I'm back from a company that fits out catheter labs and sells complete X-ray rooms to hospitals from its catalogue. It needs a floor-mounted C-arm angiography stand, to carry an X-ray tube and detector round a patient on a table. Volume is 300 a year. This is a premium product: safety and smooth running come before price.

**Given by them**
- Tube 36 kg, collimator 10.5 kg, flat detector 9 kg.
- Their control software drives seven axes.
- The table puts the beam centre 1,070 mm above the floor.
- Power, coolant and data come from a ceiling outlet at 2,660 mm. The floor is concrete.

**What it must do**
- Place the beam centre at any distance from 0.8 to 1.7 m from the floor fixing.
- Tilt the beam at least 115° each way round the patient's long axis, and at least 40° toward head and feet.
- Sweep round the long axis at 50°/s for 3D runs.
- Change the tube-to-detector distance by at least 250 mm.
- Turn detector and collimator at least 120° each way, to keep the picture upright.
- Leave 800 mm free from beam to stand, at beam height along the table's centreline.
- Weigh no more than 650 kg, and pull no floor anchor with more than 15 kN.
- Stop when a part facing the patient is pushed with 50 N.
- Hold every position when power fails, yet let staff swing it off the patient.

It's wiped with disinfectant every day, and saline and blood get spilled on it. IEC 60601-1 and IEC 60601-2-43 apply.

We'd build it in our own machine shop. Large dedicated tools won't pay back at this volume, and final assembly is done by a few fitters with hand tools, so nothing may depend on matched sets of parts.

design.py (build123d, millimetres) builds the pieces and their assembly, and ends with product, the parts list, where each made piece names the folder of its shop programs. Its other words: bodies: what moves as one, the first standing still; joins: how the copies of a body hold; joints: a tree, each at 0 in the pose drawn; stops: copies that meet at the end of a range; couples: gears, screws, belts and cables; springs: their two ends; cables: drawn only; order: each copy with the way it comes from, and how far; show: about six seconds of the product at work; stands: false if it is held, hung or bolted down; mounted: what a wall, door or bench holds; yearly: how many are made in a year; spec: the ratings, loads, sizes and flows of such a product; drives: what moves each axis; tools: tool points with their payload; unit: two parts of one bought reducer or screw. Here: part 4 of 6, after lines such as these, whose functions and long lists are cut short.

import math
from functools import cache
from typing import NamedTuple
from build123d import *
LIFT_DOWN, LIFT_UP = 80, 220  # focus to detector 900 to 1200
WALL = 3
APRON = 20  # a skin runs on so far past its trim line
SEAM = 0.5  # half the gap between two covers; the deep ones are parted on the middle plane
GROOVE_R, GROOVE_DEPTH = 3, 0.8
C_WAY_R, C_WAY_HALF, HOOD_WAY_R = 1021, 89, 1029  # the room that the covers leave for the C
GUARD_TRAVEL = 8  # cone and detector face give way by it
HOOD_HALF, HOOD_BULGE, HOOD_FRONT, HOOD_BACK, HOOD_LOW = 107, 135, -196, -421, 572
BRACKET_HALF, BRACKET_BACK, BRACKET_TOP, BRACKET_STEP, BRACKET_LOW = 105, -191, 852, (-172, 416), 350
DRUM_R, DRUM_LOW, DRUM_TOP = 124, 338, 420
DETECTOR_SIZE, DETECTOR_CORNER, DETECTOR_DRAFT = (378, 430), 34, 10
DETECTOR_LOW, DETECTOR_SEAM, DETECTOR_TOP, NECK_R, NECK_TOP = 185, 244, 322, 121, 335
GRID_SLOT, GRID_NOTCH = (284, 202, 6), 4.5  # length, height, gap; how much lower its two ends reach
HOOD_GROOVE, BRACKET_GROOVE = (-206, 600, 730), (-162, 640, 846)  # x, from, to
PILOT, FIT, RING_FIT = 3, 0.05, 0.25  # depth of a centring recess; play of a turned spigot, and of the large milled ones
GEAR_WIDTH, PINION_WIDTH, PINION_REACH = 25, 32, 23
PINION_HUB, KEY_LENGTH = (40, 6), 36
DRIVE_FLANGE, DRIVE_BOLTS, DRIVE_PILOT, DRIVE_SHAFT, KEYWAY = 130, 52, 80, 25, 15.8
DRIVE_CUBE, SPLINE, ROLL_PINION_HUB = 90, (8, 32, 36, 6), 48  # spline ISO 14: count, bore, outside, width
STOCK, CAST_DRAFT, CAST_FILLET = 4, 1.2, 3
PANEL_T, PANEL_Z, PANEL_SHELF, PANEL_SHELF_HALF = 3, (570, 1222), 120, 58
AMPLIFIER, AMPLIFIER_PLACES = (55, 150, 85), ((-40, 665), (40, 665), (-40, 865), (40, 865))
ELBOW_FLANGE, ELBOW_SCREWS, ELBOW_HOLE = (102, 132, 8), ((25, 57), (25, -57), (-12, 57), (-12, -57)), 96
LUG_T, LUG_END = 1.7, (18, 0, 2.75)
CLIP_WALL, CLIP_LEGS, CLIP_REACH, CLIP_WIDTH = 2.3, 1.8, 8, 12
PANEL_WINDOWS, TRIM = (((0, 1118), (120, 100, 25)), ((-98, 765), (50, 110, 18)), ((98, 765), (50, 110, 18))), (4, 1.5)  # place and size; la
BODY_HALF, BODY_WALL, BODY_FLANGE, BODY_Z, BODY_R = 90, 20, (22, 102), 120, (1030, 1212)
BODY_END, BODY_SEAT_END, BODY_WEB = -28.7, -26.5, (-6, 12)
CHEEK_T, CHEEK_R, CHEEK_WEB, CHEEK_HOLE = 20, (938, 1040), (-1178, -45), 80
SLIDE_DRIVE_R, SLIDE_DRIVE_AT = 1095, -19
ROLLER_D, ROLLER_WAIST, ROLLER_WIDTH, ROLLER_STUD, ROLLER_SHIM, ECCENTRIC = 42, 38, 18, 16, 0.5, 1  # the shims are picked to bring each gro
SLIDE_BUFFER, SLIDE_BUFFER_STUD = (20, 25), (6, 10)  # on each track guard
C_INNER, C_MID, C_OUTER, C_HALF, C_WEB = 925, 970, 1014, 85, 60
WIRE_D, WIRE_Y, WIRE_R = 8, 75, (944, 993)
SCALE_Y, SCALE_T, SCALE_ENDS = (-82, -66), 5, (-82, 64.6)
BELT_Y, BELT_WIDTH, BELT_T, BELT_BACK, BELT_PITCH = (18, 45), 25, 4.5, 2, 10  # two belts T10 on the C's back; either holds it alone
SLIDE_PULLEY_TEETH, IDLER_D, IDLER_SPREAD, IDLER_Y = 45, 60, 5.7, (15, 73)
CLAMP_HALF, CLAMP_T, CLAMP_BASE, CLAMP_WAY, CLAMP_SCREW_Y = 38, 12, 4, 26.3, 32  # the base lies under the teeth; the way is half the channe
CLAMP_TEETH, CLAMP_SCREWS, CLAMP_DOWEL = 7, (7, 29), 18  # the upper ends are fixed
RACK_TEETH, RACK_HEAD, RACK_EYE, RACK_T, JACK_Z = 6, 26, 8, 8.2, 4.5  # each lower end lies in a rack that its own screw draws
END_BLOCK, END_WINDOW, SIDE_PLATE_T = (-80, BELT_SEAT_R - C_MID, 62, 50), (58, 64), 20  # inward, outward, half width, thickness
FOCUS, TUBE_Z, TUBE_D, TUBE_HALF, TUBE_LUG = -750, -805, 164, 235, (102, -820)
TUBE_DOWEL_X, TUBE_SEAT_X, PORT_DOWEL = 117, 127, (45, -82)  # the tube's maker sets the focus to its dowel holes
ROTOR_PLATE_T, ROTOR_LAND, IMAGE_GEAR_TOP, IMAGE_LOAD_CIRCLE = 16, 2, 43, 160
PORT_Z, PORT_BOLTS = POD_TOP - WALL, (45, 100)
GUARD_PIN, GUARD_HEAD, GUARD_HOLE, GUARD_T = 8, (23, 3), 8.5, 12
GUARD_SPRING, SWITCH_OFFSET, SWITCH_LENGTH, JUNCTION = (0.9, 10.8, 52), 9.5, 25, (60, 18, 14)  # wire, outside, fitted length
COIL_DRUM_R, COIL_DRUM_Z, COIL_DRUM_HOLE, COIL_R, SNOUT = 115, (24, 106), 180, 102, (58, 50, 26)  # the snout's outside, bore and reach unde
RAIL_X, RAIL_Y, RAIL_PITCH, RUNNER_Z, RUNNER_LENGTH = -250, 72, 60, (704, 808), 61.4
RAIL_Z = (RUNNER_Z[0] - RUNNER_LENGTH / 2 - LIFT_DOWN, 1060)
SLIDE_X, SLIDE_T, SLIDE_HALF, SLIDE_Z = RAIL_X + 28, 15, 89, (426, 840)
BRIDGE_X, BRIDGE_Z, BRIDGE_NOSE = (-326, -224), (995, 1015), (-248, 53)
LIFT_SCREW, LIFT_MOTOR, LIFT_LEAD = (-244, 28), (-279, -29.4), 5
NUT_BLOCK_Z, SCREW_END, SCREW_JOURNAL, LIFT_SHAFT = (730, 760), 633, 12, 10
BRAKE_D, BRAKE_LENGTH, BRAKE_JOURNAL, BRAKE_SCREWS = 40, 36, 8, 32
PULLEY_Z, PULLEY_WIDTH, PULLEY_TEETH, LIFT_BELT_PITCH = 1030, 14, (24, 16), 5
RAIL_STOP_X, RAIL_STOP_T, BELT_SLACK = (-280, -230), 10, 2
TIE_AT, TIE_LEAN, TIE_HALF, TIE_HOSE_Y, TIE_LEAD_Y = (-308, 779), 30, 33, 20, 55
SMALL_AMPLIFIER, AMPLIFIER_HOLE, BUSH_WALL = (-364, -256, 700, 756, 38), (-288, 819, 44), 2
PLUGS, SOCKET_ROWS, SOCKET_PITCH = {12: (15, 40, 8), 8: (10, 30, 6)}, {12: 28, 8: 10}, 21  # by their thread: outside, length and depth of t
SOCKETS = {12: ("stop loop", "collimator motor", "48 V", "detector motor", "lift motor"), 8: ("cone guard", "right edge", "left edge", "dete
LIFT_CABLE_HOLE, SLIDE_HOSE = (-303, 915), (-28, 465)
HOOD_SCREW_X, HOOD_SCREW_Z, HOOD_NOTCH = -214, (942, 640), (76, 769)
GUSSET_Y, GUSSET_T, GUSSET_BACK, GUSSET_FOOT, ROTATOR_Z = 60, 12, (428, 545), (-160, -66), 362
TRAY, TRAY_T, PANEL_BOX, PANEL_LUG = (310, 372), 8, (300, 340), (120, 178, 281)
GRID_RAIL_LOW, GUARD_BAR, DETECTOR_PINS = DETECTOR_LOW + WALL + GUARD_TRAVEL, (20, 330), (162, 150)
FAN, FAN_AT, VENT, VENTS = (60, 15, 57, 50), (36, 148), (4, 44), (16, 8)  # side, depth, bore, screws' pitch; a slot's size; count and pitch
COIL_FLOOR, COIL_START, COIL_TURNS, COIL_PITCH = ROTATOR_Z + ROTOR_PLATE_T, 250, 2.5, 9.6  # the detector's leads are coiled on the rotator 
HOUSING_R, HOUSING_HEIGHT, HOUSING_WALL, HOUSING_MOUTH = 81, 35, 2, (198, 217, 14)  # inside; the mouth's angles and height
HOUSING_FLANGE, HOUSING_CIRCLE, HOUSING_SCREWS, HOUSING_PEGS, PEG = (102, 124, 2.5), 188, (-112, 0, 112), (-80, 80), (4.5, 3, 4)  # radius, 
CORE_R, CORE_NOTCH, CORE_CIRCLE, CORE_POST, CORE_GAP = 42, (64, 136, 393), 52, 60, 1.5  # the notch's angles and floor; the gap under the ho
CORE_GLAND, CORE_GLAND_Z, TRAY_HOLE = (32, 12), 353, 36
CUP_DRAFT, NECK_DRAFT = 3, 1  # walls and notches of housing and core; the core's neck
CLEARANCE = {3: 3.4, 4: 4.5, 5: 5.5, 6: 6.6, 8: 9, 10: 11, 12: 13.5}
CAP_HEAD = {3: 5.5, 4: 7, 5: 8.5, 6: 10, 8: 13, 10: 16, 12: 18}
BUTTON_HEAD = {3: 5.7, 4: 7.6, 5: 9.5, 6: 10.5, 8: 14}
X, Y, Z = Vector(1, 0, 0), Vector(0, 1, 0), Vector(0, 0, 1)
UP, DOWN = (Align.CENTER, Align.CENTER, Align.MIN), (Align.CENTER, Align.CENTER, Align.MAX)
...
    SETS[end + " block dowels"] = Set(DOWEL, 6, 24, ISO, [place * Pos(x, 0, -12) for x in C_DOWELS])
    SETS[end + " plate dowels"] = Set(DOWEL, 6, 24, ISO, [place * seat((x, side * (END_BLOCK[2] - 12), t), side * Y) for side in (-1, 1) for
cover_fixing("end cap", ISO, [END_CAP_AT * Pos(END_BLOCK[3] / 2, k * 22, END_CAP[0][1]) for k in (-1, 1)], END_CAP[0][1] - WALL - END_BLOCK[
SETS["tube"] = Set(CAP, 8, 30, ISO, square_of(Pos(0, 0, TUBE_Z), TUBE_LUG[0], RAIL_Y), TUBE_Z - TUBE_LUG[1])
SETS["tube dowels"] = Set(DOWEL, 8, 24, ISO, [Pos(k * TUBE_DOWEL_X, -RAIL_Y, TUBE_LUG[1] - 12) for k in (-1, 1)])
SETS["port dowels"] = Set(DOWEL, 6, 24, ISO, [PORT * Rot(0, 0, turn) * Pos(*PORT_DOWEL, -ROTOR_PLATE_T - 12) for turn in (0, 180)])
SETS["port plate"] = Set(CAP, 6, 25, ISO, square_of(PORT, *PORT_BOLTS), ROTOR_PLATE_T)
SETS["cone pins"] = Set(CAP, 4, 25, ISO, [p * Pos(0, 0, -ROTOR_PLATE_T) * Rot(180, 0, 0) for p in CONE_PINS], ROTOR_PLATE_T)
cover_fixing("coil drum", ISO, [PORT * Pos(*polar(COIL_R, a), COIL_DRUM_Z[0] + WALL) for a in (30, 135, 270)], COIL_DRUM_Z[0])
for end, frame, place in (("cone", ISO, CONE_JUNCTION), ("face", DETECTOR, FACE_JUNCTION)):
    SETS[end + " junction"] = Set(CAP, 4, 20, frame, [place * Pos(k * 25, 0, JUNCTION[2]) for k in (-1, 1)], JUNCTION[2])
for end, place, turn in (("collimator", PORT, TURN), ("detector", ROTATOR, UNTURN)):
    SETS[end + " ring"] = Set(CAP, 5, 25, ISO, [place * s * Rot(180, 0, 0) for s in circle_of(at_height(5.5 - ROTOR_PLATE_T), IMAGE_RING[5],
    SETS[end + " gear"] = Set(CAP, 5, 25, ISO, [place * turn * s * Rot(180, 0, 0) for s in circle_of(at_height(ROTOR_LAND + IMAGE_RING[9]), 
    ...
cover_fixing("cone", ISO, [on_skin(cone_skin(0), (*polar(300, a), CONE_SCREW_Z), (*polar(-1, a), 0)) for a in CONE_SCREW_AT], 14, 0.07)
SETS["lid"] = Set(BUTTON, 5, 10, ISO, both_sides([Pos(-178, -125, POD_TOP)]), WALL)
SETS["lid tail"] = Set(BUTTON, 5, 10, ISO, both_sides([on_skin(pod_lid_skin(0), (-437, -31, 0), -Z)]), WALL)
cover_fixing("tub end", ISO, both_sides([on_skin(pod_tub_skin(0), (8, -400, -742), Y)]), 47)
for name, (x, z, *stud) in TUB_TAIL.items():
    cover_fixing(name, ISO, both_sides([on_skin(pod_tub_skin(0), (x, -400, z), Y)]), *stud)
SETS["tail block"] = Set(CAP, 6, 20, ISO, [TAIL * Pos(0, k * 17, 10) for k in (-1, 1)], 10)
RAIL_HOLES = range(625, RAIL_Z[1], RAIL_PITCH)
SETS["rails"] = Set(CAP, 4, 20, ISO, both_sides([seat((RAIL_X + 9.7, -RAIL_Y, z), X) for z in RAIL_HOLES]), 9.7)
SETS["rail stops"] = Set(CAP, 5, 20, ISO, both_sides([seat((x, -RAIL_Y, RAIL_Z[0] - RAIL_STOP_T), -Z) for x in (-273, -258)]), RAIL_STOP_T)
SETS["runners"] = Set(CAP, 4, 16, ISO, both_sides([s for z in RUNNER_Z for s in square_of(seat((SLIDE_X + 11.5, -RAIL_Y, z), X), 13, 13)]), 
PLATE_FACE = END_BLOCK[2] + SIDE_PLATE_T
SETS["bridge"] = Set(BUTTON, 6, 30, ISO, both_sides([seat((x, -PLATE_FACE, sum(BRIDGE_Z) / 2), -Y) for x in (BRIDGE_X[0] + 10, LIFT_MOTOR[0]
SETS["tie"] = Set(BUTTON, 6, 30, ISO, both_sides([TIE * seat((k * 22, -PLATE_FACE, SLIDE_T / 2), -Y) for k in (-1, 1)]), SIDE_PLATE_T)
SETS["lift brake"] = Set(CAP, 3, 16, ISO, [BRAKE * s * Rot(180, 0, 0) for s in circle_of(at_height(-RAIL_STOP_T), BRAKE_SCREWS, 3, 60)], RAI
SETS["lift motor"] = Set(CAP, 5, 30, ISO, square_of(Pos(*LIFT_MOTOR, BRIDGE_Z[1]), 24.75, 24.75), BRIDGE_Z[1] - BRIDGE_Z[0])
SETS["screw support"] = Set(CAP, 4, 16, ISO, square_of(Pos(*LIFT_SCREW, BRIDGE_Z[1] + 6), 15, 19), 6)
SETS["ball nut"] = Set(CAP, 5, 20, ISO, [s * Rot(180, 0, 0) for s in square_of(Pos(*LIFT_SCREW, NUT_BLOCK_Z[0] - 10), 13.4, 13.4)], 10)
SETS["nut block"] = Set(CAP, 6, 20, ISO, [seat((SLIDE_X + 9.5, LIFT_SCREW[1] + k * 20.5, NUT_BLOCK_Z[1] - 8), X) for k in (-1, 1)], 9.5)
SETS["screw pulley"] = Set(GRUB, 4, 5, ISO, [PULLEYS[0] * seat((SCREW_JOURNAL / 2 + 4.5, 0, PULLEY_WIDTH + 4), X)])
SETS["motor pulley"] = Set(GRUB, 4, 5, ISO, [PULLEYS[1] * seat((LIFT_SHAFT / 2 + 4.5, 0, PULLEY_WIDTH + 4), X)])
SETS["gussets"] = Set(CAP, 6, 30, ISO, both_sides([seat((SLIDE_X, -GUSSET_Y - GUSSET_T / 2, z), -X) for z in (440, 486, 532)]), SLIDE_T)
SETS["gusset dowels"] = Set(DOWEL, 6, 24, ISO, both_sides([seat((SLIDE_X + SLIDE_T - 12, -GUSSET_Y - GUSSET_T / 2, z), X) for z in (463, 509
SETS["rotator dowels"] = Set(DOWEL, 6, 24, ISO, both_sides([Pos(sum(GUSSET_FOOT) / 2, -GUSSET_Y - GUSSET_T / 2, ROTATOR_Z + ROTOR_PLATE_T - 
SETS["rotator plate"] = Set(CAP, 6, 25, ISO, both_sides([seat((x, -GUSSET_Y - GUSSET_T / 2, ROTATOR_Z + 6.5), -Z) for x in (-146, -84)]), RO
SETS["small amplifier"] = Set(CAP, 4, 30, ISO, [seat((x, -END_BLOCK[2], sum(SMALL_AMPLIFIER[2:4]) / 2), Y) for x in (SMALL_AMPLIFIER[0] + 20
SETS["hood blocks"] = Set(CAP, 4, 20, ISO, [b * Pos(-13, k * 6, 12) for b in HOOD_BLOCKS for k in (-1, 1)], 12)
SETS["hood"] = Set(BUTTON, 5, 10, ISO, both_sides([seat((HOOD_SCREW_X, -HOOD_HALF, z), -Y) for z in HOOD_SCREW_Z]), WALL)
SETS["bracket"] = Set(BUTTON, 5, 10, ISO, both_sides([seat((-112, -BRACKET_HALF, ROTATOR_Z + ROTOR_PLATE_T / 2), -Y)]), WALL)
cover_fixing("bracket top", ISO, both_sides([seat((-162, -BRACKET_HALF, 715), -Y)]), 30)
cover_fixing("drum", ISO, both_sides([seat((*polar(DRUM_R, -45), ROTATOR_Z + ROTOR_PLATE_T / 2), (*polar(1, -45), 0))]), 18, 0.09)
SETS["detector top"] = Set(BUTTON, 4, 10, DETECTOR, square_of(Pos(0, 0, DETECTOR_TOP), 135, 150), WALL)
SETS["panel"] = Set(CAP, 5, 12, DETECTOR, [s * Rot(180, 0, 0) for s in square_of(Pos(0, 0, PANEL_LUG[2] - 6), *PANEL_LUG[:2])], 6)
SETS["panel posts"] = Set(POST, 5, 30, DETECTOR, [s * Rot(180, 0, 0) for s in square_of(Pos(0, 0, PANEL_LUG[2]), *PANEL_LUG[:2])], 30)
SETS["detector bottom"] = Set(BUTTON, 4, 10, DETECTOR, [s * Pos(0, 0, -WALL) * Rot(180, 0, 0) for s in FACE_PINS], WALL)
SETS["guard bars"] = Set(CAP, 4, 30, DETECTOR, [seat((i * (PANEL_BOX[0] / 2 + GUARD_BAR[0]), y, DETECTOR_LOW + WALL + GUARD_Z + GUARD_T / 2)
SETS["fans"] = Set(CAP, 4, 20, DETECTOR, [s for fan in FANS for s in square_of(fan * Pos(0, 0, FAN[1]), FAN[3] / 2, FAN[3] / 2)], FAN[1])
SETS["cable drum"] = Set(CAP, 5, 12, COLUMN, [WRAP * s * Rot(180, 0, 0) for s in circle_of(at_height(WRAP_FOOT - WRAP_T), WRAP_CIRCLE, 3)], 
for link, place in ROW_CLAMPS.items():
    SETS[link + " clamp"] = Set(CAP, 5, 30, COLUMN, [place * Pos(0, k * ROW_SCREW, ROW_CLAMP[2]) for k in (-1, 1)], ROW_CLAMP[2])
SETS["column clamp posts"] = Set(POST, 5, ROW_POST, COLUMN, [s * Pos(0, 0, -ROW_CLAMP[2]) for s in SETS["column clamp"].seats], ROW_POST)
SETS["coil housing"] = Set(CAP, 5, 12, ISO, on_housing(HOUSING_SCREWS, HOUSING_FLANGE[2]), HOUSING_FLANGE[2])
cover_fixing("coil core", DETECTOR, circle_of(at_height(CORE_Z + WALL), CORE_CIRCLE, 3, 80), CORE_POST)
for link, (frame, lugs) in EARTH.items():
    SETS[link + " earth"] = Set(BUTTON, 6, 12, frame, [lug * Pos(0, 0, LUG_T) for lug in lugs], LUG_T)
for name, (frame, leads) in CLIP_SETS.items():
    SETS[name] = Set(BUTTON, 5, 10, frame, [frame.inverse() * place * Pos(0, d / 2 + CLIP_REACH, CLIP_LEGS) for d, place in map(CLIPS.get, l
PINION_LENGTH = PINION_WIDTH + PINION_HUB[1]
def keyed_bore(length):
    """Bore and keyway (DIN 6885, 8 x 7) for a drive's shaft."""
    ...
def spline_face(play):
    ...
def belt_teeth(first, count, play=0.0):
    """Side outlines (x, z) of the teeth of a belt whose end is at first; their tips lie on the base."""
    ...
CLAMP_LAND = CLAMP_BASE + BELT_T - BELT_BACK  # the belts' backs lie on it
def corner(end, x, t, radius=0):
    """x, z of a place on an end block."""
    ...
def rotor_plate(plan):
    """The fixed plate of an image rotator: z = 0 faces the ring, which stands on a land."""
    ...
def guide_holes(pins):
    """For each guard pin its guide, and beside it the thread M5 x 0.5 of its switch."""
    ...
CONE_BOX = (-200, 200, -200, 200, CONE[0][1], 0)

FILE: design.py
def make_collimator_cone():
    with BuildPart() as cone:
        add(shell(cone_skin, block(*CONE_BOX)))
        clear("cone")
        drill([CONE_LEAD], 4, WALL + 1, -1)
    return cone.part


# ---------------------------------------------------------------- detector lift
def make_lift_plate():
    """Side of the lift frame; its front edge is the seat of a rail."""
    low, high = RAIL_Z
    with BuildPart() as plate:
        with BuildSketch(Plane.XZ.offset(END_BLOCK[2])):
            add(outline((RAIL_X, low), (RAIL_X, high), (-282, high, 8), (-345, 1012, 30), corner(TOP_END, 60, CLAMP_LENGTH / 2 + 4, 6), corner(TOP_END, END_BLOCK[1] - 2, CLAMP_LENGTH / 2 + 4, 4), corner(TOP_END, END_BLOCK[1] - 2, 0), corner(TOP_END, -62, 0, 10), (-400, 795, 10), (-400, 712, 20), (RAIL_STOP_X[0] - 4, low, 8)))
            with Locations(LIFT_CABLE_HOLE):
                Circle(33, mode=Mode.SUBTRACT)
            with Locations(AMPLIFIER_HOLE[:2]):
                Circle(AMPLIFIER_HOLE[2] / 2, mode=Mode.SUBTRACT)
        extrude(amount=SIDE_PLATE_T)
        for name in ("top plates", "bridge", "tie", "small amplifier"):
            clear(name)
        thread("rails")
        thread("rail stops")
        thread("hood blocks", SIDE_PLATE_T)
        dowelled("top plate dowels", beyond=9, slip=True)
        for name in ("C earth", "lift elbow posts"):
            thread(name, SIDE_PLATE_T, Pos(0, -END_BLOCK[2] - PLATE_FACE, 0))
    return plate.part


def make_rail_stop():
    """Closes the lower end of a rail; the runner lands on it."""
    with BuildPart() as stop:
        with BuildSketch(Plane.XY.offset(RAIL_Z[0])):
            with Locations((sum(RAIL_STOP_X) / 2, -RAIL_Y)):
                RectangleRounded(RAIL_STOP_X[1] - RAIL_STOP_X[0], SIDE_PLATE_T, 3)
        extrude(amount=-RAIL_STOP_T)
        clear("rail stops")
    return stop.part


def make_brake_plate():
    """The left rail's stop, which reaches under the ball screw and carries its brake."""
    (back, front), (x, y), r = RAIL_STOP_X, LIFT_SCREW, BRAKE_D / 2
    with BuildPart() as plate:
        with BuildSketch(Plane.XY.offset(RAIL_Z[0])):
            add(outline((back, PLATE_FACE, 3), (back, 50, 3), (x - r - 2, y - r - 2, 6), (x + r - 1, y - r - 2, 6), (x + r - 1, y + r + 2, 3), (front, 56, 3), (front, PLATE_FACE, 3)))
        extrude(amount=-RAIL_STOP_T)
        clear("rail stops")
        clear("lift brake")
    return plate.part


def motor_slots(d, places):
    """Slots along the lift belt, by which its tension is set."""
    way = math.degrees(math.atan2(LIFT_SCREW[1] - LIFT_MOTOR[1], LIFT_SCREW[0] - LIFT_MOTOR[0]))
    return [Pos(p.position.X, p.position.Y) * SlotCenterToCenter(2 * BELT_SLACK, d, way, mode=Mode.PRIVATE).face() for p in places]


MOTOR_RECESS = 51 + 2 * BELT_SLACK

def make_bridge():
    """Carries the ball screw's support and the lift motor. The buffers share two of the support's threads, from below."""
    slots = motor_slots(CLEARANCE[5], SETS["lift motor"].seats)
    with BuildPart() as bridge:
        half = [(BRIDGE_X[0], END_BLOCK[2], 0), (BRIDGE_NOSE[0], END_BLOCK[2], 0), (*BRIDGE_NOSE, 5), (BRIDGE_X[1], BRIDGE_NOSE[1], 0)]  # the runners pass its nose
        extrude(Pos(0, 0, BRIDGE_Z[0]) * outline(*half, *((x, -y, r) for x, y, r in half[::-1])), BRIDGE_Z[1] - BRIDGE_Z[0])
        drill([Pos(*LIFT_SCREW, BRIDGE_Z[1])], 34 + FIT, 20)
        drill([Pos(*LIFT_MOTOR, BRIDGE_Z[1])], 30, 20)
        drill([seat((*LIFT_MOTOR, BRIDGE_Z[0]), -Z)], MOTOR_RECESS, 3.5)
        extrude([Pos(0, 0, BRIDGE_Z[0]) * slot for slot in slots], BRIDGE_Z[1] - BRIDGE_Z[0], dir=Z, mode=Mode.SUBTRACT)
        thread("screw support", 20)
        drill(SETS["bridge"].seats, 6, SIDE_PLATE_T + 12, SIDE_PLATE_T - 1)
        drill(SETS["bridge"].seats, 5, SIDE_PLATE_T + 15, SIDE_PLATE_T - 1)
    return bridge.part


def make_tie():
    """Braces the lift frame, and carries the upper cuff of the small hose; the brake's lead passes beside it."""
    with BuildPart() as tie:
        Box(2 * TIE_HALF, 2 * END_BLOCK[2], SLIDE_T, align=UP)
        drill([Pos(0, TIE_HOSE_Y, SLIDE_T)], 40.5, SLIDE_T)
        drill([Pos(0, TIE_LEAD_Y, SLIDE_T)], 8, SLIDE_T)
        thread("tie", into=TIE.inverse())
    return tie.part


def make_slide_plate():
    with BuildPart() as plate:
        with BuildSketch(Plane.YZ.offset(SLIDE_X)):
            with Locations((0, sum(SLIDE_Z) / 2)):
                RectangleRounded(2 * SLIDE_HALF + 4, SLIDE_Z[1] - SLIDE_Z[0], 4)
        extrude(amount=SLIDE_T)
        drill([SLIDE_CUFF], 40.5, SLIDE_T)
        clear("runners", 5)
        clear("nut block", 7)
        clear("gussets")
        dowelled("gusset dowels", beyond=4)
    return plate.part


def make_nut_block():
    x, y = LIFT_SCREW
    with BuildPart() as holder:
        add(block(x - 22, SLIDE_X, y - 26.5, y + 26.5, *NUT_BLOCK_Z))
        drill([Pos(x, y, NUT_BLOCK_Z[1])], 28 + FIT, 30)
        thread("ball nut")
        thread("nut block")
    return holder.part


def make_gusset():
    """Its back and its foot are milled square in one set-up."""
    front, plate, (low, high), (heel, toe) = SLIDE_X + SLIDE_T, ROTATOR_Z + ROTOR_PLATE_T, GUSSET_BACK, GUSSET_FOOT
    with BuildPart() as gusset:
        with BuildSketch(Plane.XZ.offset(GUSSET_Y)):
            add(outline((front, low), (heel, low, 8), (heel, plate), (toe, plate), (toe, 490, 60), (-120, 610, 100), (-148, 730, 8), (-186, 730, 8), (-186, high, 8), (front, high)))
        extrude(amount=GUSSET_T)
        thread("gussets")
        thread("rotator plate")
        dowelled("gusset dowels", slip=True)
        dowelled("rotator dowels")
        thread("bracket top posts", GUSSET_T)
    return gusset.part


def make_rotator_plate():
    half = BRACKET_HALF - WALL
    with BuildPart() as plate:
        add(rotor_plate(outline((half, -half, half - 2), (half, half, half - 2), (-159, half, 8), (-159, -half, 8))))
        clear("rotator plate", 7, ROTATOR.inverse())
        dowelled("rotator dowels", ROTATOR.inverse(), 5)
        dowelled("detector stop", ROTATOR.inverse())
        thread("bracket", into=ROTATOR.inverse())
        thread("drum posts", into=ROTATOR.inverse())
        thread("coil housing", ROTOR_PLATE_T, ROTATOR.inverse())
        thread("bracket clips", ROTOR_PLATE_T, ROTATOR.inverse())
        drill([ROTATOR.inverse() * peg for peg in on_housing(HOUSING_PEGS, 0)], PEG[0], ROTOR_PLATE_T)
    return plate.part


def coil_housing_skin(inset=0):
    r, height = HOUSING_R + HOUSING_WALL - inset, HOUSING_HEIGHT + HOUSING_WALL - inset
    return Pos(0, 0, COIL_FLOOR) * turned((0, 0), (r, 0), (r - height * tan(CUP_DRAFT), height, 5 - inset), (0, height))


def coil_housing_flange():
    radius, reach, t = HOUSING_FLANGE
    return ring_sector(HOUSING_R, radius, COIL_FLOOR, COIL_FLOOR + t, -reach, reach)


def make_coil_housing():
    """Shuts the turns of the detector's leads in on the rotator plate."""
    (first, last, mouth), (_, length, d) = HOUSING_MOUTH, PEG
    with BuildPart() as housing:
        add([coil_housing_skin(), coil_housing_flange()])
        add(coil_housing_skin(HOUSING_WALL), mode=Mode.SUBTRACT)
        with BuildSketch(at_height(COIL_FLOOR)):
            add(outline((0, 0), polar(2 * HOUSING_R, first), polar(2 * HOUSING_R, last)))
        extrude(amount=mouth, taper=CUP_DRAFT, mode=Mode.SUBTRACT)
        with Locations(*on_housing(HOUSING_PEGS, 0)):
            add(turned((0, 0), (d / 2, 0), (d / 2, 1 - length), (d / 2 - 1, -length), (0, -length)))
        clear("coil housing")
    return housing.part


def coil_core_skin():
    top, neck = COIL_FLOOR + HOUSING_HEIGHT - CORE_GAP, CORE_GLAND[0] / 2 + WALL
    return turned((0, CORE_GLAND_Z), (neck, CORE_GLAND_Z), (neck + (CORE_Z - CORE_GLAND_Z) * tan(NECK_DRAFT), CORE_Z, 1.5), (CORE_R - (top - CORE_Z) * tan(CUP_DRAFT), CORE_Z, 2), (CORE_R, top), (0, top))


def make_coil_core():
    """Stands on the tray and turns with it, inside the coil. The leads come in by its notch and go down through its gland."""
    (first, last, sill), bore, inside = CORE_NOTCH, CORE_GLAND[0] / 2, CORE_R - WALL
    floor, top = CORE_Z + WALL, COIL_FLOOR + HOUSING_HEIGHT - CORE_GAP
    with BuildPart() as core:
        add(coil_core_skin())
        add(turned((0, CORE_GLAND_Z), (bore, CORE_GLAND_Z), (bore + (floor - CORE_GLAND_Z) * tan(NECK_DRAFT), floor, 4), (inside - (top - floor) * tan(CUP_DRAFT), floor, 1.5), (inside, top), (0, top)), mode=Mode.SUBTRACT)
        with BuildSketch(at_height(top)):
            add(outline((0, 0), polar(2 * CORE_R, first), polar(2 * CORE_R, last)))
        extrude(amount=sill - top, taper=CUP_DRAFT, mode=Mode.SUBTRACT)
        clear("coil core")
    return core.part


def make_hood_block():
    """Reaches past the slide to the side of the lift housing."""
    top = HOOD_HALF - WALL - PLATE_FACE
    with BuildPart() as arm:
        add(across(outline((-24, 0), (-2, 0), (-2, 12, 3), (43, 12), (43, top), (-24, top)), -12, 12))
        clear("hood blocks", 12, HOOD_BLOCKS[0].inverse())
        thread("hood", 12, HOOD_BLOCKS[0].inverse())
    return arm.part


HOOD_BOX = (-500, -100, -200, -SEAM, HOOD_LOW, 1100)


def notch(x0, x1, depth, radius=10.5):
    """An opening in a wall, from the middle plane outward."""
    return outline((x0, APRON), (x0, -depth, radius), (x1, -depth, radius), (x1, APRON))


def hood_openings():
    """Each is an outline, the plane that it is drawn on, and its length: the ways of the C, the gussets and the small hose."""
    return [
        (notch(C_INNER - 7 - C_MID, HOOD_WAY_R - C_MID, C_WAY_HALF + 2), Plane(on_orbit(C_MID, 63) * Plane((-70, 0, 0), x_dir=Z, z_dir=-X).location * Pos(0, 0, -140)), 140),
        (notch(500, HOOD_NOTCH[1], HOOD_NOTCH[0]), Plane((HOOD_FRONT + 10, 0, 0), x_dir=Z, z_dir=-X), 24),
        (notch(500, 748, END_BLOCK[2] - 4, 24), Plane((-270, 0, 0), x_dir=Z, z_dir=-X), 180),
    ]


def upright_groove(half, x, low, high):
    """Centres of the ball that cuts a groove in a flat side."""
    return [Vector(x, GROOVE_DEPTH - GROOVE_R - half, z) for z in (low, high)]


def round_ended(centres):
    return [groove(centres), *(Pos(c) * Solid.make_sphere(GROOVE_R, Plane.XZ) for c in centres)]


@cache
def make_hood_right():
    with BuildPart() as hood:
        add(shell(hood_skin, block(*HOOD_BOX), *map(prism, hood_openings())))
        add(round_ended(upright_groove(HOOD_HALF, *HOOD_GROOVE)), mode=Mode.SUBTRACT)
        clear("hood")
    return hood.part


def make_hood_left():
    with BuildPart() as hood:
        add(left_of(make_hood_right()))
        drill(ELBOWS[1:], ELBOW_HOLE, 2 * WALL)
        clear("lift elbow")
    return hood.part


BRACKET_BOX = (BRACKET_BACK, 200, -200, -SEAM, DRUM_LOW, 900)


@cache
def make_bracket_cover_right():
    with BuildPart() as cover:
        add(shell(bracket_skin, block(*BRACKET_BOX)))
        add(round_ended(upright_groove(BRACKET_HALF, *BRACKET_GROOVE)), mode=Mode.SUBTRACT)
        clear("bracket")
        clear("bracket top")
        clear("drum")
        drill(BRACKET_EDGES[:1], 4, WALL + 1, -1)
    return cover.part


def make_bracket_cover_left():
    return left_of(make_bracket_cover_right())


# ---------------------------------------------------------------- detector
def make_tray():
    with BuildPart() as tray:
        with BuildSketch(Plane.XY.offset(DETECTOR_TOP - WALL)):
            RectangleRounded(*TRAY, 22)
            Circle(TRAY_HOLE / 2, mode=Mode.SUBTRACT)
            with Locations((0, -FAN_AT[1])):
                RectangleRounded(140, 50, 10, mode=Mode.SUBTRACT)  # air comes in here, crosses the panel, and leaves by the fans
        extrude(amount=-TRAY_T)
        drill(FANS, FAN[2], TRAY_T)
        thread("fans", TRAY_T)
        thread("face junction", TRAY_T)
        clear("detector load", into=UNTURN)
        thread("detector top", TRAY_T)
        thread("panel posts", TRAY_T)
        thread("coil core posts", TRAY_T)
    return tray.part

def make_guard_bar():
    """Screwed to the panel's side; the detector's face hangs from it on two guard pins. The one at +x."""
    with BuildPart() as bar:
        add(block(PANEL_BOX[0] / 2, PANEL_BOX[0] / 2 + GUARD_BAR[0], -GUARD_BAR[1] / 2, GUARD_BAR[1] / 2, DETECTOR_LOW + WALL + GUARD_Z, DETECTOR_LOW + WALL + GUARD_Z + GUARD_T))
        guide_holes(FACE_PINS)
        clear("guard bars")
    return bar.part


def vent_places():
    count, pitch = VENTS
    return [((k - (count - 1) / 2) * pitch, side * FAN_AT[1]) for side in (-1, 1) for k in range(count)]


DETECTOR_TOP_BOX = (-300, 300, -300, 300, DETECTOR_SEAM + SEAM, 400)
DETECTOR_BOTTOM_BOX = (-300, 300, -300, 300, 0, DETECTOR_SEAM - SEAM - GUARD_TRAVEL)
NECK_HOLE, GRID_SAW = 196, 63


def make_detector_top():
    with BuildPart() as cover:
        add(shell(detector_top_skin, block(*DETECTOR_TOP_BOX), rod(NECK_HOLE, (0, 0, DETECTOR_TOP), Z, 30)))
        with BuildSketch(Plane.XY.offset(DETECTOR_TOP)):
            with Locations(*vent_places()):
                SlotOverall(VENT[1], VENT[0], 90)
        extrude(amount=-WALL, mode=Mode.SUBTRACT)
        clear("detector top")
        drill([DETECTOR_LEAD], 4, WALL + 1, -1)
    return cover.part


def grid_saw_path():
    """The ends of the slitting saw's path for the slot through which the grid is drawn."""
    return [(k * (GRID_SLOT[0] / 2 - 20), -DETECTOR_SIZE[1] / 2 - 11) for k in (-1, 1)]


def make_detector_bottom():
    """The face is a guard: it floats on four springs, and a push of 40 N anywhere on it opens a switch."""
    with BuildPart() as cover:
        add(shell(detector_bottom_skin, block(*DETECTOR_BOTTOM_BOX)))
        with BuildSketch(Plane.XY.offset(GRID_SLOT[1])):
            (x, y), _ = grid_saw_path()
            with Locations((0, y)):
                SlotCenterToCenter(-2 * x, GRID_SAW)
        extrude(amount=GRID_SLOT[2] / 2, both=True, mode=Mode.SUBTRACT)
        drill([Pos(*end, GRID_SLOT[1]) for end in grid_saw_path()], GRID_SAW, GRID_SLOT[2] / 2 + GRID_NOTCH)  # room for the grid's tabs
        clear("detector bottom")
    return cover.part


# ---------------------------------------------------------------- bought: fasteners
def hexagon(flats, z0, z1):
    return Solid.extrude(Pos(0, 0, z0) * outline(*(polar(flats / math.sqrt(3), 60 * k) for k in range(6))), (0, 0, z1 - z0))


@cache
def make_fastener(kind, d, length):
    r, tip = d / 2, 0.12 * d
    shank = ((0, -length), (r - tip, -length), (r, tip - length), (r, 0))
    with BuildPart() as screw:
        if kind == CAP:
            head = CAP_HEAD[d] / 2
            add(turned(*shank, (head, 0), (head, 0.9 * d), (head - 0.1 * d, d), (0, d)))
            add(hexagon(0.8 * d, 0.45 * d, d), mode=Mode.SUBTRACT)
        elif kind == BUTTON:
            head = BUTTON_HEAD[d] / 2
            add(turned(*shank, (head, 0), (head, 0.1 * d), (0.72 * head, 0.55 * d, 0.8 * d), (0, 0.55 * d)))
            add(hexagon(0.6 * d, 0.2 * d, d), mode=Mode.SUBTRACT)
        elif kind == TAPPING:
            add(turned((0, -length), (0.4, -length), (r, 3.4 - length), (r, 0), (4, 0), (4, 3.2, 2), (0, 3.2)))
            add(hexagon(3, 1.4, 4), mode=Mode.SUBTRACT)
        elif kind == GRUB:
            add(turned(*shank, (0, 0)))
            add(hexagon(r, -2, 0), mode=Mode.SUBTRACT)
        elif kind == DOWEL:
            add(turned((0, 0), (r - 0.8, 0), (r, 0.8), (r, length - 0.8), (r - 0.8, length), (0, length)))
        else:
            add([hexagon({3: 5.5, 5: 8}[d], -length, 0), rod(d, (0, 0, -length), -Z, POST_STUD[d])])
            drill([Location()], d, min(10, length - 2))
    return screw.part


def make_nut(d, flats, height):
    with BuildPart() as nut:
        add(hexagon(flats, 0, height))
        Cylinder(d / 2, height, align=UP, mode=Mode.SUBTRACT)
    return nut.part


def make_ring(bore, outside, height):
    with BuildPart() as ring:
        Cylinder(outside / 2, height, align=UP)
        if bore:
            Cylinder(bore / 2, height, align=UP, mode=Mode.SUBTRACT)
    return ring.part


def make_clinch_nut():
    with BuildPart() as nut:
        add(turned((2.5, -0.9), (3.2, -0.9), (3.2, 0), (4.35, 0), (4.35, 2), (2.5, 2)))
    return nut.part


def make_p_clip(d):
    """Band and rubber liner are drawn as one"""
    r, hole = d / 2 + CLIP_WALL, d / 2 + CLIP_REACH
    with BuildPart() as clip:
        with BuildSketch(Plane.YZ):
            Rectangle(hole + 6, CLIP_LEGS, align=(Align.MIN, Align.MIN))
            with Locations((0, r)):
                Circle(r)
                Circle(d / 2, mode=Mode.SUBTRACT)
        extrude(amount=CLIP_WIDTH / 2, both=True)
        drill([Pos(0, hole, CLIP_LEGS)], 5.3, CLIP_LEGS)
    return clip.part


def make_edge_trim(size):
    """A U-profile that grips the edge of a window in the rear panel."""
    lap, wall = TRIM
    window = rounded(*size)
    with BuildPart() as trim:
        extrude(Pos(0, 0, -wall) * inset(window, -lap), PANEL_T + 2 * wall)
        extrude(Pos(0, 0, -wall) * inset(window, wall), PANEL_T + 2 * wall, mode=Mode.SUBTRACT)
        extrude(inset(window, -2 * lap) - window, PANEL_T, mode=Mode.SUBTRACT)
    return trim.part


def make_earth_lug():
    end, _, r = LUG_END
    with BuildPart() as lug:
        with BuildSketch():
            Circle(5)
            add(outline((0, -5), (5, -5), (end - 7, -r), (end - 7, r), (5, 5), (0, 5)))
            Circle(3.2, mode=Mode.SUBTRACT)
        extrude(amount=LUG_T)
        add(rod(2 * r, LUG_END, -X, 8))
        add(rod(3.8, LUG_END, -X, 7), mode=Mode.SUBTRACT)
    return lug.part


def make_anchor():
    """The part of an M16 floor anchor that stands above the floor."""
    with BuildPart() as anchor:
        Cylinder(8, 45, align=DOWN)
    return anchor.part


# ---------------------------------------------------------------- bought: slewing rings and drives
def make_outer_ring(ring):
    _, outside, width, pitch, count, _, thread_d, circle, head, sink = ring
    p, h, c = pitch / 2 + 0.25, 0.28 * width, width / 2
    with BuildPart() as part:
        add(turned((p, 0), (outside / 2 - 1, 0), (outside / 2, 1), (outside / 2, width - 1), (outside / 2 - 1, width), (p, width), (p, c + h), (p + h, c), (p, c - h)))
        drill(circle_of(at_height(width), circle, count), CLEARANCE[thread_d], width)
        drill(circle_of(at_height(width), circle, count), head, sink)
    return part.part


def make_inner_ring(ring):
    """The row of crossed rollers is drawn as one ridge on it"""
    bore, _, width, pitch, count, circle, thread_d, *_ = ring
    p, h, c = pitch / 2 - 0.25, 0.28 * width + 0.25, width / 2
    with BuildPart() as part:
        add(turned((bore / 2 + 1, 0), (p, 0), (p, c - h), (p + h, c), (p, c + h), (p, width), (bore / 2 + 1, width), (bore / 2, width - 1), (bore / 2, 1)))
        drill(circle_of(at_height(width), circle, count), thread_d, width)
    return part.part


class Drive(NamedTuple):
    """Sizes of a right-angle gear motor; stage is the diameter of its planetary output stage, turn how far the motor is turned on it."""

    height: float
    stage: float
    shaft: float
    motor: float
    reach: float
    socket_on_end: bool = False
    turn: float = 0

    @property
    def axis(self):
        return Pos(0, 0, self.height - DRIVE_CUBE / 2) * Rot(self.turn, 0, 0)

    @property
    def socket(self):
        return self.axis * (seat((self.reach + 14, 0, 0), X) if self.socket_on_end else seat((self.reach - 62, SOCKET_Y, 0), -X))


TURN_MOTOR, SLIDE_MOTOR, ROLL_MOTOR = Drive(130, 88, DRIVE_SHAFT, 60, 200), Drive(130, 88, DRIVE_SHAFT, 80, 205, True), Drive(150, 120, 45, 80, 280, turn=-90)
SOCKET_Y = 60


def make_drive_case(drive):
    """Right-angle gear unit with its servo, brake and encoder. The output leaves the flange toward -z."""
    cube, size, reach = DRIVE_CUBE / 2, drive.motor, drive.reach
    middle = drive.height - cube
    along = Plane((cube, 0, middle), x_dir=Y, z_dir=X)
    with BuildPart() as case:
        extrude(rounded(DRIVE_FLANGE, DRIVE_FLANGE, 12), 12)
        add(turned((0, -16), (DRIVE_PILOT / 2 - 1, -16), (DRIVE_PILOT / 2, -15), (DRIVE_PILOT / 2, 12), (drive.stage / 2, 12), (drive.stage / 2, middle - cube), (0, middle - cube)))
        extrude(Pos(0, 0, middle - cube) * rounded(DRIVE_CUBE, DRIVE_CUBE, 6), DRIVE_CUBE)
        extrude(along * rounded(size + 4, size + 4, 6), 22)
        extrude(along * rounded(size, size, 12), reach - cube - 18)
        add(rod(size - 8, along.origin, X, reach - cube))
        add(drive.socket * rod(23, (0, 0, 0), -Z, 28))  # M23 hybrid socket
        if not drive.socket_on_end:
            add(drive.axis * block(reach - 44, reach - 19, 0, SOCKET_Y + 12, -13, 13))
        drill([Pos(0, 0, 20)], drive.shaft + 0.1, 36)
        drill(square_of(Pos(0, 0, 12), DRIVE_BOLTS, DRIVE_BOLTS), CLEARANCE[8], 12)
    return case.part


PINION_Z = -PINION_REACH - PINION_WIDTH
CIRCLIPS = {25: (23.9, 1.2, 3), 32: (30.3, 1.5, 3.6)}  # DIN 471: groove, thickness, width


def make_drive_key():
    with BuildPart() as key:
        with BuildSketch(Plane((DRIVE_SHAFT / 2 - 4, 0, PINION_Z + PINION_LENGTH / 2), x_dir=Z, z_dir=X)):
            SlotOverall(KEY_LENGTH, 8)
        extrude(amount=7)
    return key.part


def make_drive_shaft():
    r = DRIVE_SHAFT / 2
    with BuildPart() as shaft:
        add(turned((0, PINION_Z - 3.5), (r - 0.5, PINION_Z - 3.5), (r, PINION_Z - 3), (r, PINION_Z - 1.3), (11.95, PINION_Z - 1.3), (11.95, PINION_Z), (r, PINION_Z), (r, PINION_Z + PINION_LENGTH), (16, PINION_Z + PINION_LENGTH), (16, -16.1), (r, -16.1), (r, 19.9), (0, 19.9)))
        add(make_drive_key(), mode=Mode.SUBTRACT)
    return shaft.part


def make_roll_drive_shaft():
    r, neck, (groove, t, _) = SPLINE[1] / 2, ROLL_MOTOR.shaft / 2, CIRCLIPS[SPLINE[1]]
    with BuildPart() as shaft:
        extrude(Pos(0, 0, PINION_Z) * spline_face(0), PINION_LENGTH)
        add(rod(SPLINE[2], (0, 0, PINION_Z), Z, PINION_LENGTH), mode=Mode.INTERSECT)
        end, shoulder = PINION_Z - t - 2.7, PINION_Z + PINION_LENGTH
        add(turned((0, end), (r - 0.5, end), (r, end + 0.5), (r, PINION_Z - t - 0.1), (groove / 2, PINION_Z - t - 0.1), (groove / 2, PINION_Z), (r, PINION_Z), (r, shoulder), (neck + 1, shoulder), (neck + 1, -16.1), (neck, -16.1), (neck, 19.9), (0, 19.9)))
    return shaft.part


def make_circlip(d):
    groove, t, width = CIRCLIPS[d]
    with BuildPart() as clip:
        with BuildSketch(Plane.XY.offset(PINION_Z - t)):
            Circle(groove / 2 + width)
            add(outline((-6, 0), (-6, -groove / 2 - 1.45 * width, 1), (6, -groove / 2 - 1.45 * width, 1), (6, 0)))
            Circle(groove / 2, mode=Mode.SUBTRACT)
            add(outline((-2.1, 0), (-2.1, -d), (2.1, -d), (2.1, 0)), mode=Mode.SUBTRACT)
        extrude(amount=t)
    return clip.part


def make_tooth_sensor():
    """Counts the teeth of a ring gear: the second channel of each turning axis."""
    with BuildPart() as sensor:
        Cylinder(6, 45, align=UP)
        Cylinder(5.5, 60, align=UP)
    return sensor.part


def make_track_roller(offset=0):
    """A grooved ring that turns on needles about its stud; the two are drawn as one"""
    middle, end = BODY_HALF - WIRE_Y, -CHEEK_T - 8.5
    near, far = middle - ROLLER_WIDTH / 2, middle + ROLLER_WIDTH / 2
    with BuildPart() as roller:
        add(Pos(offset, 0, 0) * turned((0, ROLLER_SHIM), (14, ROLLER_SHIM), (14, near), (ROLLER_D / 2, near, 1), (ROLLER_D / 2, far, 1), (0, far)))
        add(rod(ROLLER_STUD, (0, 0, end), Z, ROLLER_SHIM - end))
        add(hexagon(6, end, end + 6), mode=Mode.SUBTRACT)
        with Locations((offset, 0, middle)):
            Torus((ROLLER_WAIST + WIRE_D) / 2 + 0.2, WIRE_D / 2 + 0.2, mode=Mode.SUBTRACT)
    return roller.part


def make_eccentric_roller():
    """Turning its stud takes the play out, and gives it its share of the load."""
    return make_track_roller(ECCENTRIC)


IDLER_GRIP = BODY_WEB[1] - BODY_WEB[0] + STOCK


def make_idler():
    """A smooth roller on ball bearings, drawn as one with its stud; the stud is eccentric, to set its gap to the C"""
    (near, far), end = (y - BODY_WEB[1] for y in IDLER_Y), -IDLER_GRIP - 11
    with BuildPart() as idler:
        add(Pos(ECCENTRIC, 0, 0) * turned((0, 0), (16, 0), (16, near), (IDLER_D / 2, near, 1), (IDLER_D / 2, far, 1), (0, far)))
        add(rod(ROLLER_STUD, (0, 0, end), Z, -end))
        add(hexagon(6, end, end + 6), mode=Mode.SUBTRACT)
    return idler.part


def make_slide_pulley():
    """Its hub ends at z = PINION_LENGTH; each belt runs between two flanges."""
    near, far = (BODY_WEB[0] - PINION_Z - y for y in (BELT_Y[0] - 2, BELT_Y[1] + BELT_WIDTH + 2))
    with BuildPart() as pulley:
        with BuildSketch(Plane.XY.offset(far)):
            Circle(SLIDE_PULLEY_R)
            with PolarLocations(SLIDE_PULLEY_R, SLIDE_PULLEY_TEETH):
                add(outline((1, -3.6), (1, 3.6), (-2.6, 1.9), (-2.6, -1.9)), mode=Mode.SUBTRACT)
        extrude(amount=near - far)
        add([rod(2 * SLIDE_PULLEY_R + 6, (0, 0, far + 0.3 + k * (BELT_WIDTH + 2)), Z, 1.4) for k in range(3)])
        Cylinder(PINION_HUB[0] / 2 + 5, PINION_LENGTH, align=UP)
        drill([seat((0, 0, far), -Z)], 115, -far)
        add(keyed_bore(PINION_LENGTH), mode=Mode.SUBTRACT)
    return pulley.part


def make_slide_belt():
    """An open belt that lies on the C's back with its teeth inward. They are drawn where its ends are held; the others are left undrawn"""
    ends = [(CLAMP_AT * Pos(-CLAMP_LENGTH / 2, 0), CLAMP_TEETH, -1), (RACKS[0] * Pos(RACK_HEAD, 0), RACK_TEETH, 1)]
    flat = lambda place, x, z: Vector(tuple((place * Pos(x, 0, z)).position)[::2])
    sides = []
    for t in (0, BELT_T):
        runs = []
        for place, count, way in ends:
            nose = flat(place, count * BELT_PITCH, CLAMP_BASE + t)
            lands = math.degrees(math.atan2(nose.Y, -nose.X) + way * math.acos((C_OUTER + t) / nose.length))
            runs.append([flat(place, 0, CLAMP_BASE + t), nose, Vector(orbit(C_OUTER + t, lands))])
        sides.append(runs)
    edges = [Edge.make_line(*run[k : k + 2]) for runs in sides for run in runs for k in (0, 1)] + [Edge.make_line(sides[0][k][0], sides[1][k][0]) for k in (0, 1)]
    edges += [Edge.make_three_point_arc(top[2], orbit(C_OUTER + t, 0), low[2]) for (top, low), t in zip(sides, (0, BELT_T))]
    with BuildPart() as belt:
        add(across(Face(Wire(edges)), 0, BELT_WIDTH))
        for place, count, _ in ends:
            gaps = band(-1, count * BELT_PITCH + 1, CLAMP_BASE - 1, CLAMP_LAND) - belt_teeth(0, count)
            add([place * across(gap, -100, 100) for gap in gaps.faces()], mode=Mode.SUBTRACT)
    return belt.part


def make_belt_loop():
    """The length of that belt which the idlers lift over the pulley. It stays with the carriage as the C slides, and so is drawn apart"""
    out, along, _ = Vector(polar(IDLER_R, IDLER_SPREAD)) + Vector(polar(ECCENTRIC, IDLER_SPREAD - 90)) - Vector(SLIDE_DRIVE_R, 0)
    span = SLIDE_PULLEY_R + BELT_BACK + IDLER_D / 2 + 0.1
    leaves = math.degrees(math.atan2(out, along) + math.acos(span / math.hypot(along, out)))
    sides = []
    for t in (0.02, BELT_BACK):
        on_idler = [Vector(along, out) + Vector(polar(span - SLIDE_PULLEY_R - t, a)) for a in (270 - IDLER_SPREAD, 225, 180 + leaves)]
        right = [*on_idler, Vector(polar(SLIDE_PULLEY_R + t, leaves))]
        left = [Vector(-p.X, p.Y) for p in right]
        sides.append([*(Edge.make_three_point_arc(*half[:3]) for half in (right, left)), *(Edge.make_line(*half[2:]) for half in (right, left)), Edge.make_three_point_arc(right[3], (0, SLIDE_PULLEY_R + t), left[3])])
    ends = [Edge.make_line(sides[0][k] @ 0, sides[1][k] @ 0) for k in (0, 1)]
    with BuildPart() as loop:
        add(across(Face(Wire([*sides[0], *sides[1], *ends])), 0, BELT_WIDTH))
    return loop.part


def make_slide_buffer():
    with BuildPart() as buffer:
        add(turned((0, 0), (SLIDE_BUFFER[0] / 2, 0), (SLIDE_BUFFER[0] / 2, SLIDE_BUFFER[1], 2), (0, SLIDE_BUFFER[1])))
        Cylinder(SLIDE_BUFFER_STUD[0] / 2, SLIDE_BUFFER_STUD[1], align=DOWN)
    return buffer.part


def make_scale_strip():
    with BuildPart() as strip:
        add(swung(outline((C_OUTER, SCALE_Y[0]), (C_OUTER + SCALE_T, SCALE_Y[0], 3), (C_OUTER + SCALE_T, SCALE_Y[1], 3), (C_OUTER, SCALE_Y[1])), *SCALE_ENDS))
    return strip.part


def make_scale_head():
    with BuildPart() as head:
        add(block(-18, 18, -7, 7, -24, 0))
        thread("scale head", into=SCALE_HEAD.inverse())
    return head.part


def make_amplifier():
    width, height, depth = AMPLIFIER
    with BuildPart() as unit:
        extrude(rounded(width, height + 30, 4), 3)
        add(block(-width / 2, width / 2, -height / 2, height / 2, 3, depth - 10))
        with Locations(*((-width / 2 + 3 + 4 * k, 0, 30) for k in range(4))):
            Box(2, height, 45, align=UP, mode=Mode.SUBTRACT)  # cooling fins
        with Locations(*((10, y, depth - 10) for y in (-45, 0, 45))):
            Box(16, 34, 10, align=UP)  # sockets: motor, bus, supply
        drill([Pos(0, k * (height / 2 + 8), 3) for k in (-1, 1)], CLEARANCE[5], 3)
    return unit.part


def socket(size):
    """A round socket on its collar; the plug's nut seats at z = 0."""
    return turned((0, -2), (size / 2 + 1.5, -2), (size / 2 + 1.5, 0), (size / 2, 0), (size / 2, PLUGS[size][2]), (0, PLUGS[size][2]))


def make_small_amplifier():
    """It lies outside the right lift plate, with two rows of keyed sockets on its top; their leads go in through a bush in the plate."""
    x0, x1, z0, z1, depth = SMALL_AMPLIFIER
    with BuildPart() as unit:
        add(across(outline((x0, z0, 12), (x1, z0, 4), (x1, z1, 2), (x0, z1, 2)), -PLATE_FACE - depth, -PLATE_FACE))
        add([SOCKET_PLACES[name] * socket(size) for size, names in SOCKETS.items() for name in names])
        thread("small amplifier")
    return unit.part


def make_plug(size):
    """Coupling nut and body are drawn as one"""
    outside, length, depth = PLUGS[size]
    r = outside / 2
    with BuildPart() as plug:
        add(turned((size / 2, 0), (r, 0), (r, depth + 3), (r - 1, depth + 4), (r - 1, length - 8), (r - 2, length), (0, length), (0, depth + 1), (size / 2, depth + 1)))
    return plug.part


def make_lift_brake():
    """Holds the screw itself, whatever becomes of belt and pulleys; its encoder is compared with the motor's."""
    with BuildPart() as case:
        Cylinder(BRAKE_D / 2, BRAKE_LENGTH, align=UP)
        add(BRAKE_SOCKET * rod(10, (0, 0, 0), -Z, 8))
        add(brake_hub(0.2), mode=Mode.SUBTRACT)
        thread("lift brake", into=BRAKE.inverse())
    return case.part


BRAKE_SOCKET = seat((*polar(BRAKE_D / 2 + 4, 150), 22), (*polar(1, 150), 0))


def brake_hub(play):
    r, disc_r = 7 + play, 12 + play
    return turned((0, 6 - play), (r, 6 - play), (r, 16 - play), (disc_r, 16 - play), (disc_r, 20 + play), (r, 20 + play), (r, BRAKE_LENGTH), (0, BRAKE_LENGTH))


def make_lift_brake_hub():
    with BuildPart() as hub:
        add(brake_hub(0))
        add(flatted_shaft(BRAKE_JOURNAL, 0, 50, 0.5, 0), mode=Mode.SUBTRACT)
    return hub.part


def make_guard_switch():
    """Its face is at z = 0."""
    with BuildPart() as switch:
        Cylinder(2.5, SWITCH_LENGTH, align=DOWN)
    return switch.part


JUNCTION_PORTS = [*(seat((x, side * (JUNCTION[1] / 2 + 2), 9), side * Y) for side in (1, -1) for x in (-15, 0, 15)), *(seat((k * (JUNCTION[0] / 2 + 2), 0, 9), k * X) for k in (-1, 1))]


def make_junction_box():
    with BuildPart() as box:
        extrude(rounded(*JUNCTION[:2], 3), JUNCTION[2])
        add([port * rod(7, (0, 0, 0), -Z, 2.5) for port in JUNCTION_PORTS])
        clear("face junction", into=FACE_JUNCTION.inverse())
    return box.part


def make_fan():
    """Frame and rotor are drawn as one"""
    side, depth, bore, _ = FAN
    with BuildPart() as fan:
        extrude(rounded(side, side, 4), depth)
        Cylinder(bore / 2, depth, align=UP, mode=Mode.SUBTRACT)
        Cylinder(14.5, depth - 1, align=UP)
        add([Rot(0, 0, 90 * k) * block(0, side / 2 - 1, -1.2, 1.2, 0, 2.4) for k in range(4)])
        add([Rot(0, 0, 360 * k / 7) * Pos(20.5, 0, 8.5) * Rot(35, 0, 0) * Solid.make_box(14.5, 12, 1, Plane((-8, -6, -0.5))) for k in range(7)])
        clear("fans", into=FANS[0].inverse())
    return fan.part


def make_lift_rail():
    with BuildPart() as rail:
        add(rail_bar(*RAIL_Z, 0))
        drill([Pos(z, 0, 15) for z in RAIL_HOLES], CLEARANCE[4], 15)
        drill([Pos(z, 0, 15) for z in RAIL_HOLES], 7.5, 5.3)
    return rail.part


def rail_bar(x0, x1, play):
    half = [(w + play, h) for w, h in ((7.5, 0), (7.5, 6.75), (5.5, 8.7), (5.5, 10.2), (7.5, 12), (7.5, 14.25), (6.75, 15 + play))]
    return Solid.extrude(Plane.YZ.offset(x0) * outline(*half, *((-w, h) for w, h in half[::-1])), (x1 - x0, 0, 0))


def make_runner():
    with BuildPart() as runner:
        add([block(-19.7, 19.7, -17, 17, 4.3, 28), block(-RUNNER_LENGTH / 2, RUNNER_LENGTH / 2, -16.5, 16.5, 4.3, 26.8)])
        add(rail_bar(-40, 40, 0.1), mode=Mode.SUBTRACT)
        drill(square_of(Pos(0, 0, 28), 13, 13), 4, 5)
    return runner.part


def make_buffer():
    with BuildPart() as buffer:
        Cylinder(4.5, BRIDGE_Z[0] - NUT_BLOCK_Z[1] - LIFT_UP, align=DOWN)
        Cylinder(2, 8, align=UP)
    return buffer.part


SUPPORT_Z = (BRIDGE_Z[0] + 1, BRIDGE_Z[1] + 6)


def make_ball_screw():
    top = PULLEY_Z + PULLEY_WIDTH + 8
    with BuildPart() as screw:
        add(turned((0, SCREW_END), (7, SCREW_END), (8, SCREW_END + 1), (8, SUPPORT_Z[0]), (SCREW_JOURNAL / 2, SUPPORT_Z[0]), (SCREW_JOURNAL / 2, top), (0, top)))
        add(block(SCREW_JOURNAL / 2 - 0.5, 10, -5, 5, top - 10, top), mode=Mode.SUBTRACT)
        add(Rot(180, 0, 0) * flatted_shaft(BRAKE_JOURNAL, -SCREW_END, -RAIL_Z[0] - 7, 0.5, -SCREW_END))
    return screw.part


def make_ball_nut():
    z = NUT_BLOCK_Z[0]
    with BuildPart() as nut:
        add(rod(48, (0, 0, z), -Z, 10) & block(-20, 20, -30, 30, 0, z))
        add(rod(28, (0, 0, z), Z, 40))
        drill([Pos(0, 0, z + 40)], 16.2, 50)
        clear("ball nut", into=SCREW_AT.inverse())
    return nut.part


def make_screw_support():
    """Flanged housing with a pair of angular-contact bearings."""
    with BuildPart() as support:
        add(rod(34, (0, 0, SUPPORT_Z[0]), Z, BRIDGE_Z[1] - SUPPORT_Z[0]))
        extrude(Pos(0, 0, BRIDGE_Z[1]) * rounded(40, 48, 4), 6)
        add(support_race(0, 0.2), mode=Mode.SUBTRACT)
        clear("screw support", into=SCREW_AT.inverse())
    return support.part


def support_race(bore, play):
    """The two rows of balls are drawn as one ridge"""
    (low, high), r = SUPPORT_Z, 11 + play
    return turned((bore / 2, low), (r, low), (r, low + 5 - play), (r + 3, low + 8 - play), (r + 3, high - 12 + play), (r, high - 9 + play), (r, high), (bore / 2, high))


def make_support_inner_ring():
    with BuildPart() as ring:
        add(support_race(SCREW_JOURNAL, 0))
    return ring.part


def make_lift_motor():
    with BuildPart() as motor:
        extrude(rounded(60, 60, 4), -12)
        extrude(rounded(58, 58, 12), -LIFT_MOTOR_LENGTH)
        Cylinder(25, 3, align=UP)
        add(LIFT_MOTOR_SOCKET * socket(12))
        drill([Pos(0, 0, 3)], LIFT_SHAFT + 0.1, 23)
        thread("lift motor", 12, LIFT_MOTOR_AT.inverse())
    return motor.part


def flatted_shaft(d, z0, z1, flat, flat_from):
    with BuildPart() as shaft:
        add(turned((0, z0), (d / 2, z0), (d / 2, z1 - 0.5), (d / 2 - 0.5, z1), (0, z1)))
        add(block(d / 2 - flat, d, -d, d, flat_from, z1), mode=Mode.SUBTRACT)
    return shaft.part

def make_lift_motor_shaft():
    return flatted_shaft(LIFT_SHAFT, -19.9, PULLEY_Z + PULLEY_WIDTH - BRIDGE_Z[0], 0.5, 22)


def pitch_radius(teeth):
    return teeth * LIFT_BELT_PITCH / (2 * math.pi)


def make_pulley(teeth, bore):
    tip = pitch_radius(teeth) - 0.57
    with BuildPart() as pulley:
        with BuildSketch():
            Circle(tip)
            with PolarLocations(tip - 0.6, teeth):
                Circle(1.55, mode=Mode.SUBTRACT)
        extrude(amount=PULLEY_WIDTH)
        add([rod(2 * tip + 5, (0, 0, z), Z, 1.5) for z in (0, PULLEY_WIDTH - 1.5)])
        add(rod(bore + 10, (0, 0, PULLEY_WIDTH), Z, 8))
        Cylinder(bore / 2 + 0.01, PULLEY_WIDTH + 8, align=UP, mode=Mode.SUBTRACT)
        drill([seat((bore, 0, PULLEY_WIDTH + 4), X)], 4, bore)
    return pulley.part


def make_lift_belt():
    """Its teeth are left undrawn"""
    a, b = Vector(LIFT_SCREW), Vector(LIFT_MOTOR)
    lean = math.degrees(math.acos((pitch_radius(PULLEY_TEETH[0]) - pitch_radius(PULLEY_TEETH[1])) / (b - a).length))
    loops = []
    for out in (1.2, -0.57):
        big, small = ([c + (b - a).normalized().rotate(Axis.Z, t) * (pitch_radius(n) + out) for t in (lean, far, -lean)] for c, n, far in zip((a, b), PULLEY_TEETH, (180, 0)))
        loops.append(Wire([Edge.make_three_point_arc(*big), Edge.make_line(big[2], small[2]), Edge.make_three_point_arc(*small), Edge.make_line(small[0], big[0])]))
    with BuildPart() as belt:
        extrude(Pos(0, 0, PULLEY_Z + PULLEY_WIDTH / 2) * Face(loops[0], loops[1:]), 4.5, both=True)
    return belt.part


GEAR_MOTOR_LENGTH = 130


def make_gear_motor():
    with BuildPart() as motor:
        add(turned((0, -GEAR_MOTOR_LENGTH), (17, -GEAR_MOTOR_LENGTH), (17, -96), (17.9, -96), (17.9, -39), (18, -39), (18, 0), (11, 0), (11, 2.5), (0, 2.5)))
        drill([Pos(0, 0, 2.5)], 8.1, 14)
        drill(circle_of(Plane.XY, 28, 4, 45), 3, 7)
    return motor.part


def make_gear_motor_shaft():
    return flatted_shaft(8, -11.4, 25, 1, 6)


# ---------------------------------------------------------------- bought: the imaging chain
HV_SOCKETS = [seat((-128, side * 128, TUBE_Z + 12), -X) for side in (-1, 1)]
COOLANT_TAPS = [seat((-100, side * 185, TUBE_Z + 10), -X) for side in (-1, 1)]
STATOR_SOCKET = seat((-96, -38, TUBE_Z), -X)


def make_xray_tube():
    """Lead-lined housing with its port flange, two lugs, the sockets for high voltage and stator, and two coolant taps."""
    r, x, z = TUBE_D / 2, TUBE_SEAT_X, TUBE_LUG[1]
    with BuildPart() as tube:
        add(seat((0, 0, TUBE_Z), Y) * turned((0, -TUBE_HALF), (r, -TUBE_HALF, 5), (r, TUBE_HALF, 5), (0, TUBE_HALF)))
        extrude(Pos(0, 0, PORT_Z - ROTOR_PLATE_T) * rounded(2 * PORT_BOLTS[0] + 26, 2 * PORT_BOLTS[1] + 24, 12), -50)
        add([block(-x, x, side * (END_BLOCK[2] - 4), side * (PLATE_FACE + 4), z, TUBE_Z) for side in (-1, 1)])
        add([s * rod(58, (0, 0, 0), -Z, 80) for s in HV_SOCKETS] + [s * rod(16, (0, 0, 0), -Z, 40) for s in (*COOLANT_TAPS, STATOR_SOCKET)])
        drill([Pos(0, 0, PORT_Z - ROTOR_PLATE_T)], 60, 14)
        clear("tube")
        dowelled("tube dowels", beyond=4)
        dowelled("port dowels")
        thread("port plate")
        thread("tub end posts")
    return tube.part


COLLIMATOR_TOP = 180


def make_collimator():
    """Blades and wedge filter in a square case, under the dose chamber. Its lead snout laps 10 into the tube's port."""
    with BuildPart() as unit:
        add(rod(IMAGE_LOAD_CIRCLE + 16, (0, 0, IMAGE_GEAR_TOP), Z, TRAY_T))
        extrude(Pos(0, 0, IMAGE_GEAR_TOP) * rounded(130, 130, 14), COLLIMATOR_TOP - IMAGE_GEAR_TOP)
        extrude(Pos(0, 0, COLLIMATOR_TOP) * rounded(112, 112, 10), 18)
        add(COLLIMATOR_SOCKET * rod(14, (0, 0, 0), -Z, 14))
        add(rod(SNOUT[0], (0, 0, -SNOUT[2]), Z, SNOUT[2] + IMAGE_GEAR_TOP))
        drill([Pos(0, 0, IMAGE_GEAR_TOP + 12)], SNOUT[1], 100)
        clear("collimator load", into=(PORT * TURN).inverse())
    return unit.part


GRID_HALF, GRID_T = 135, 4
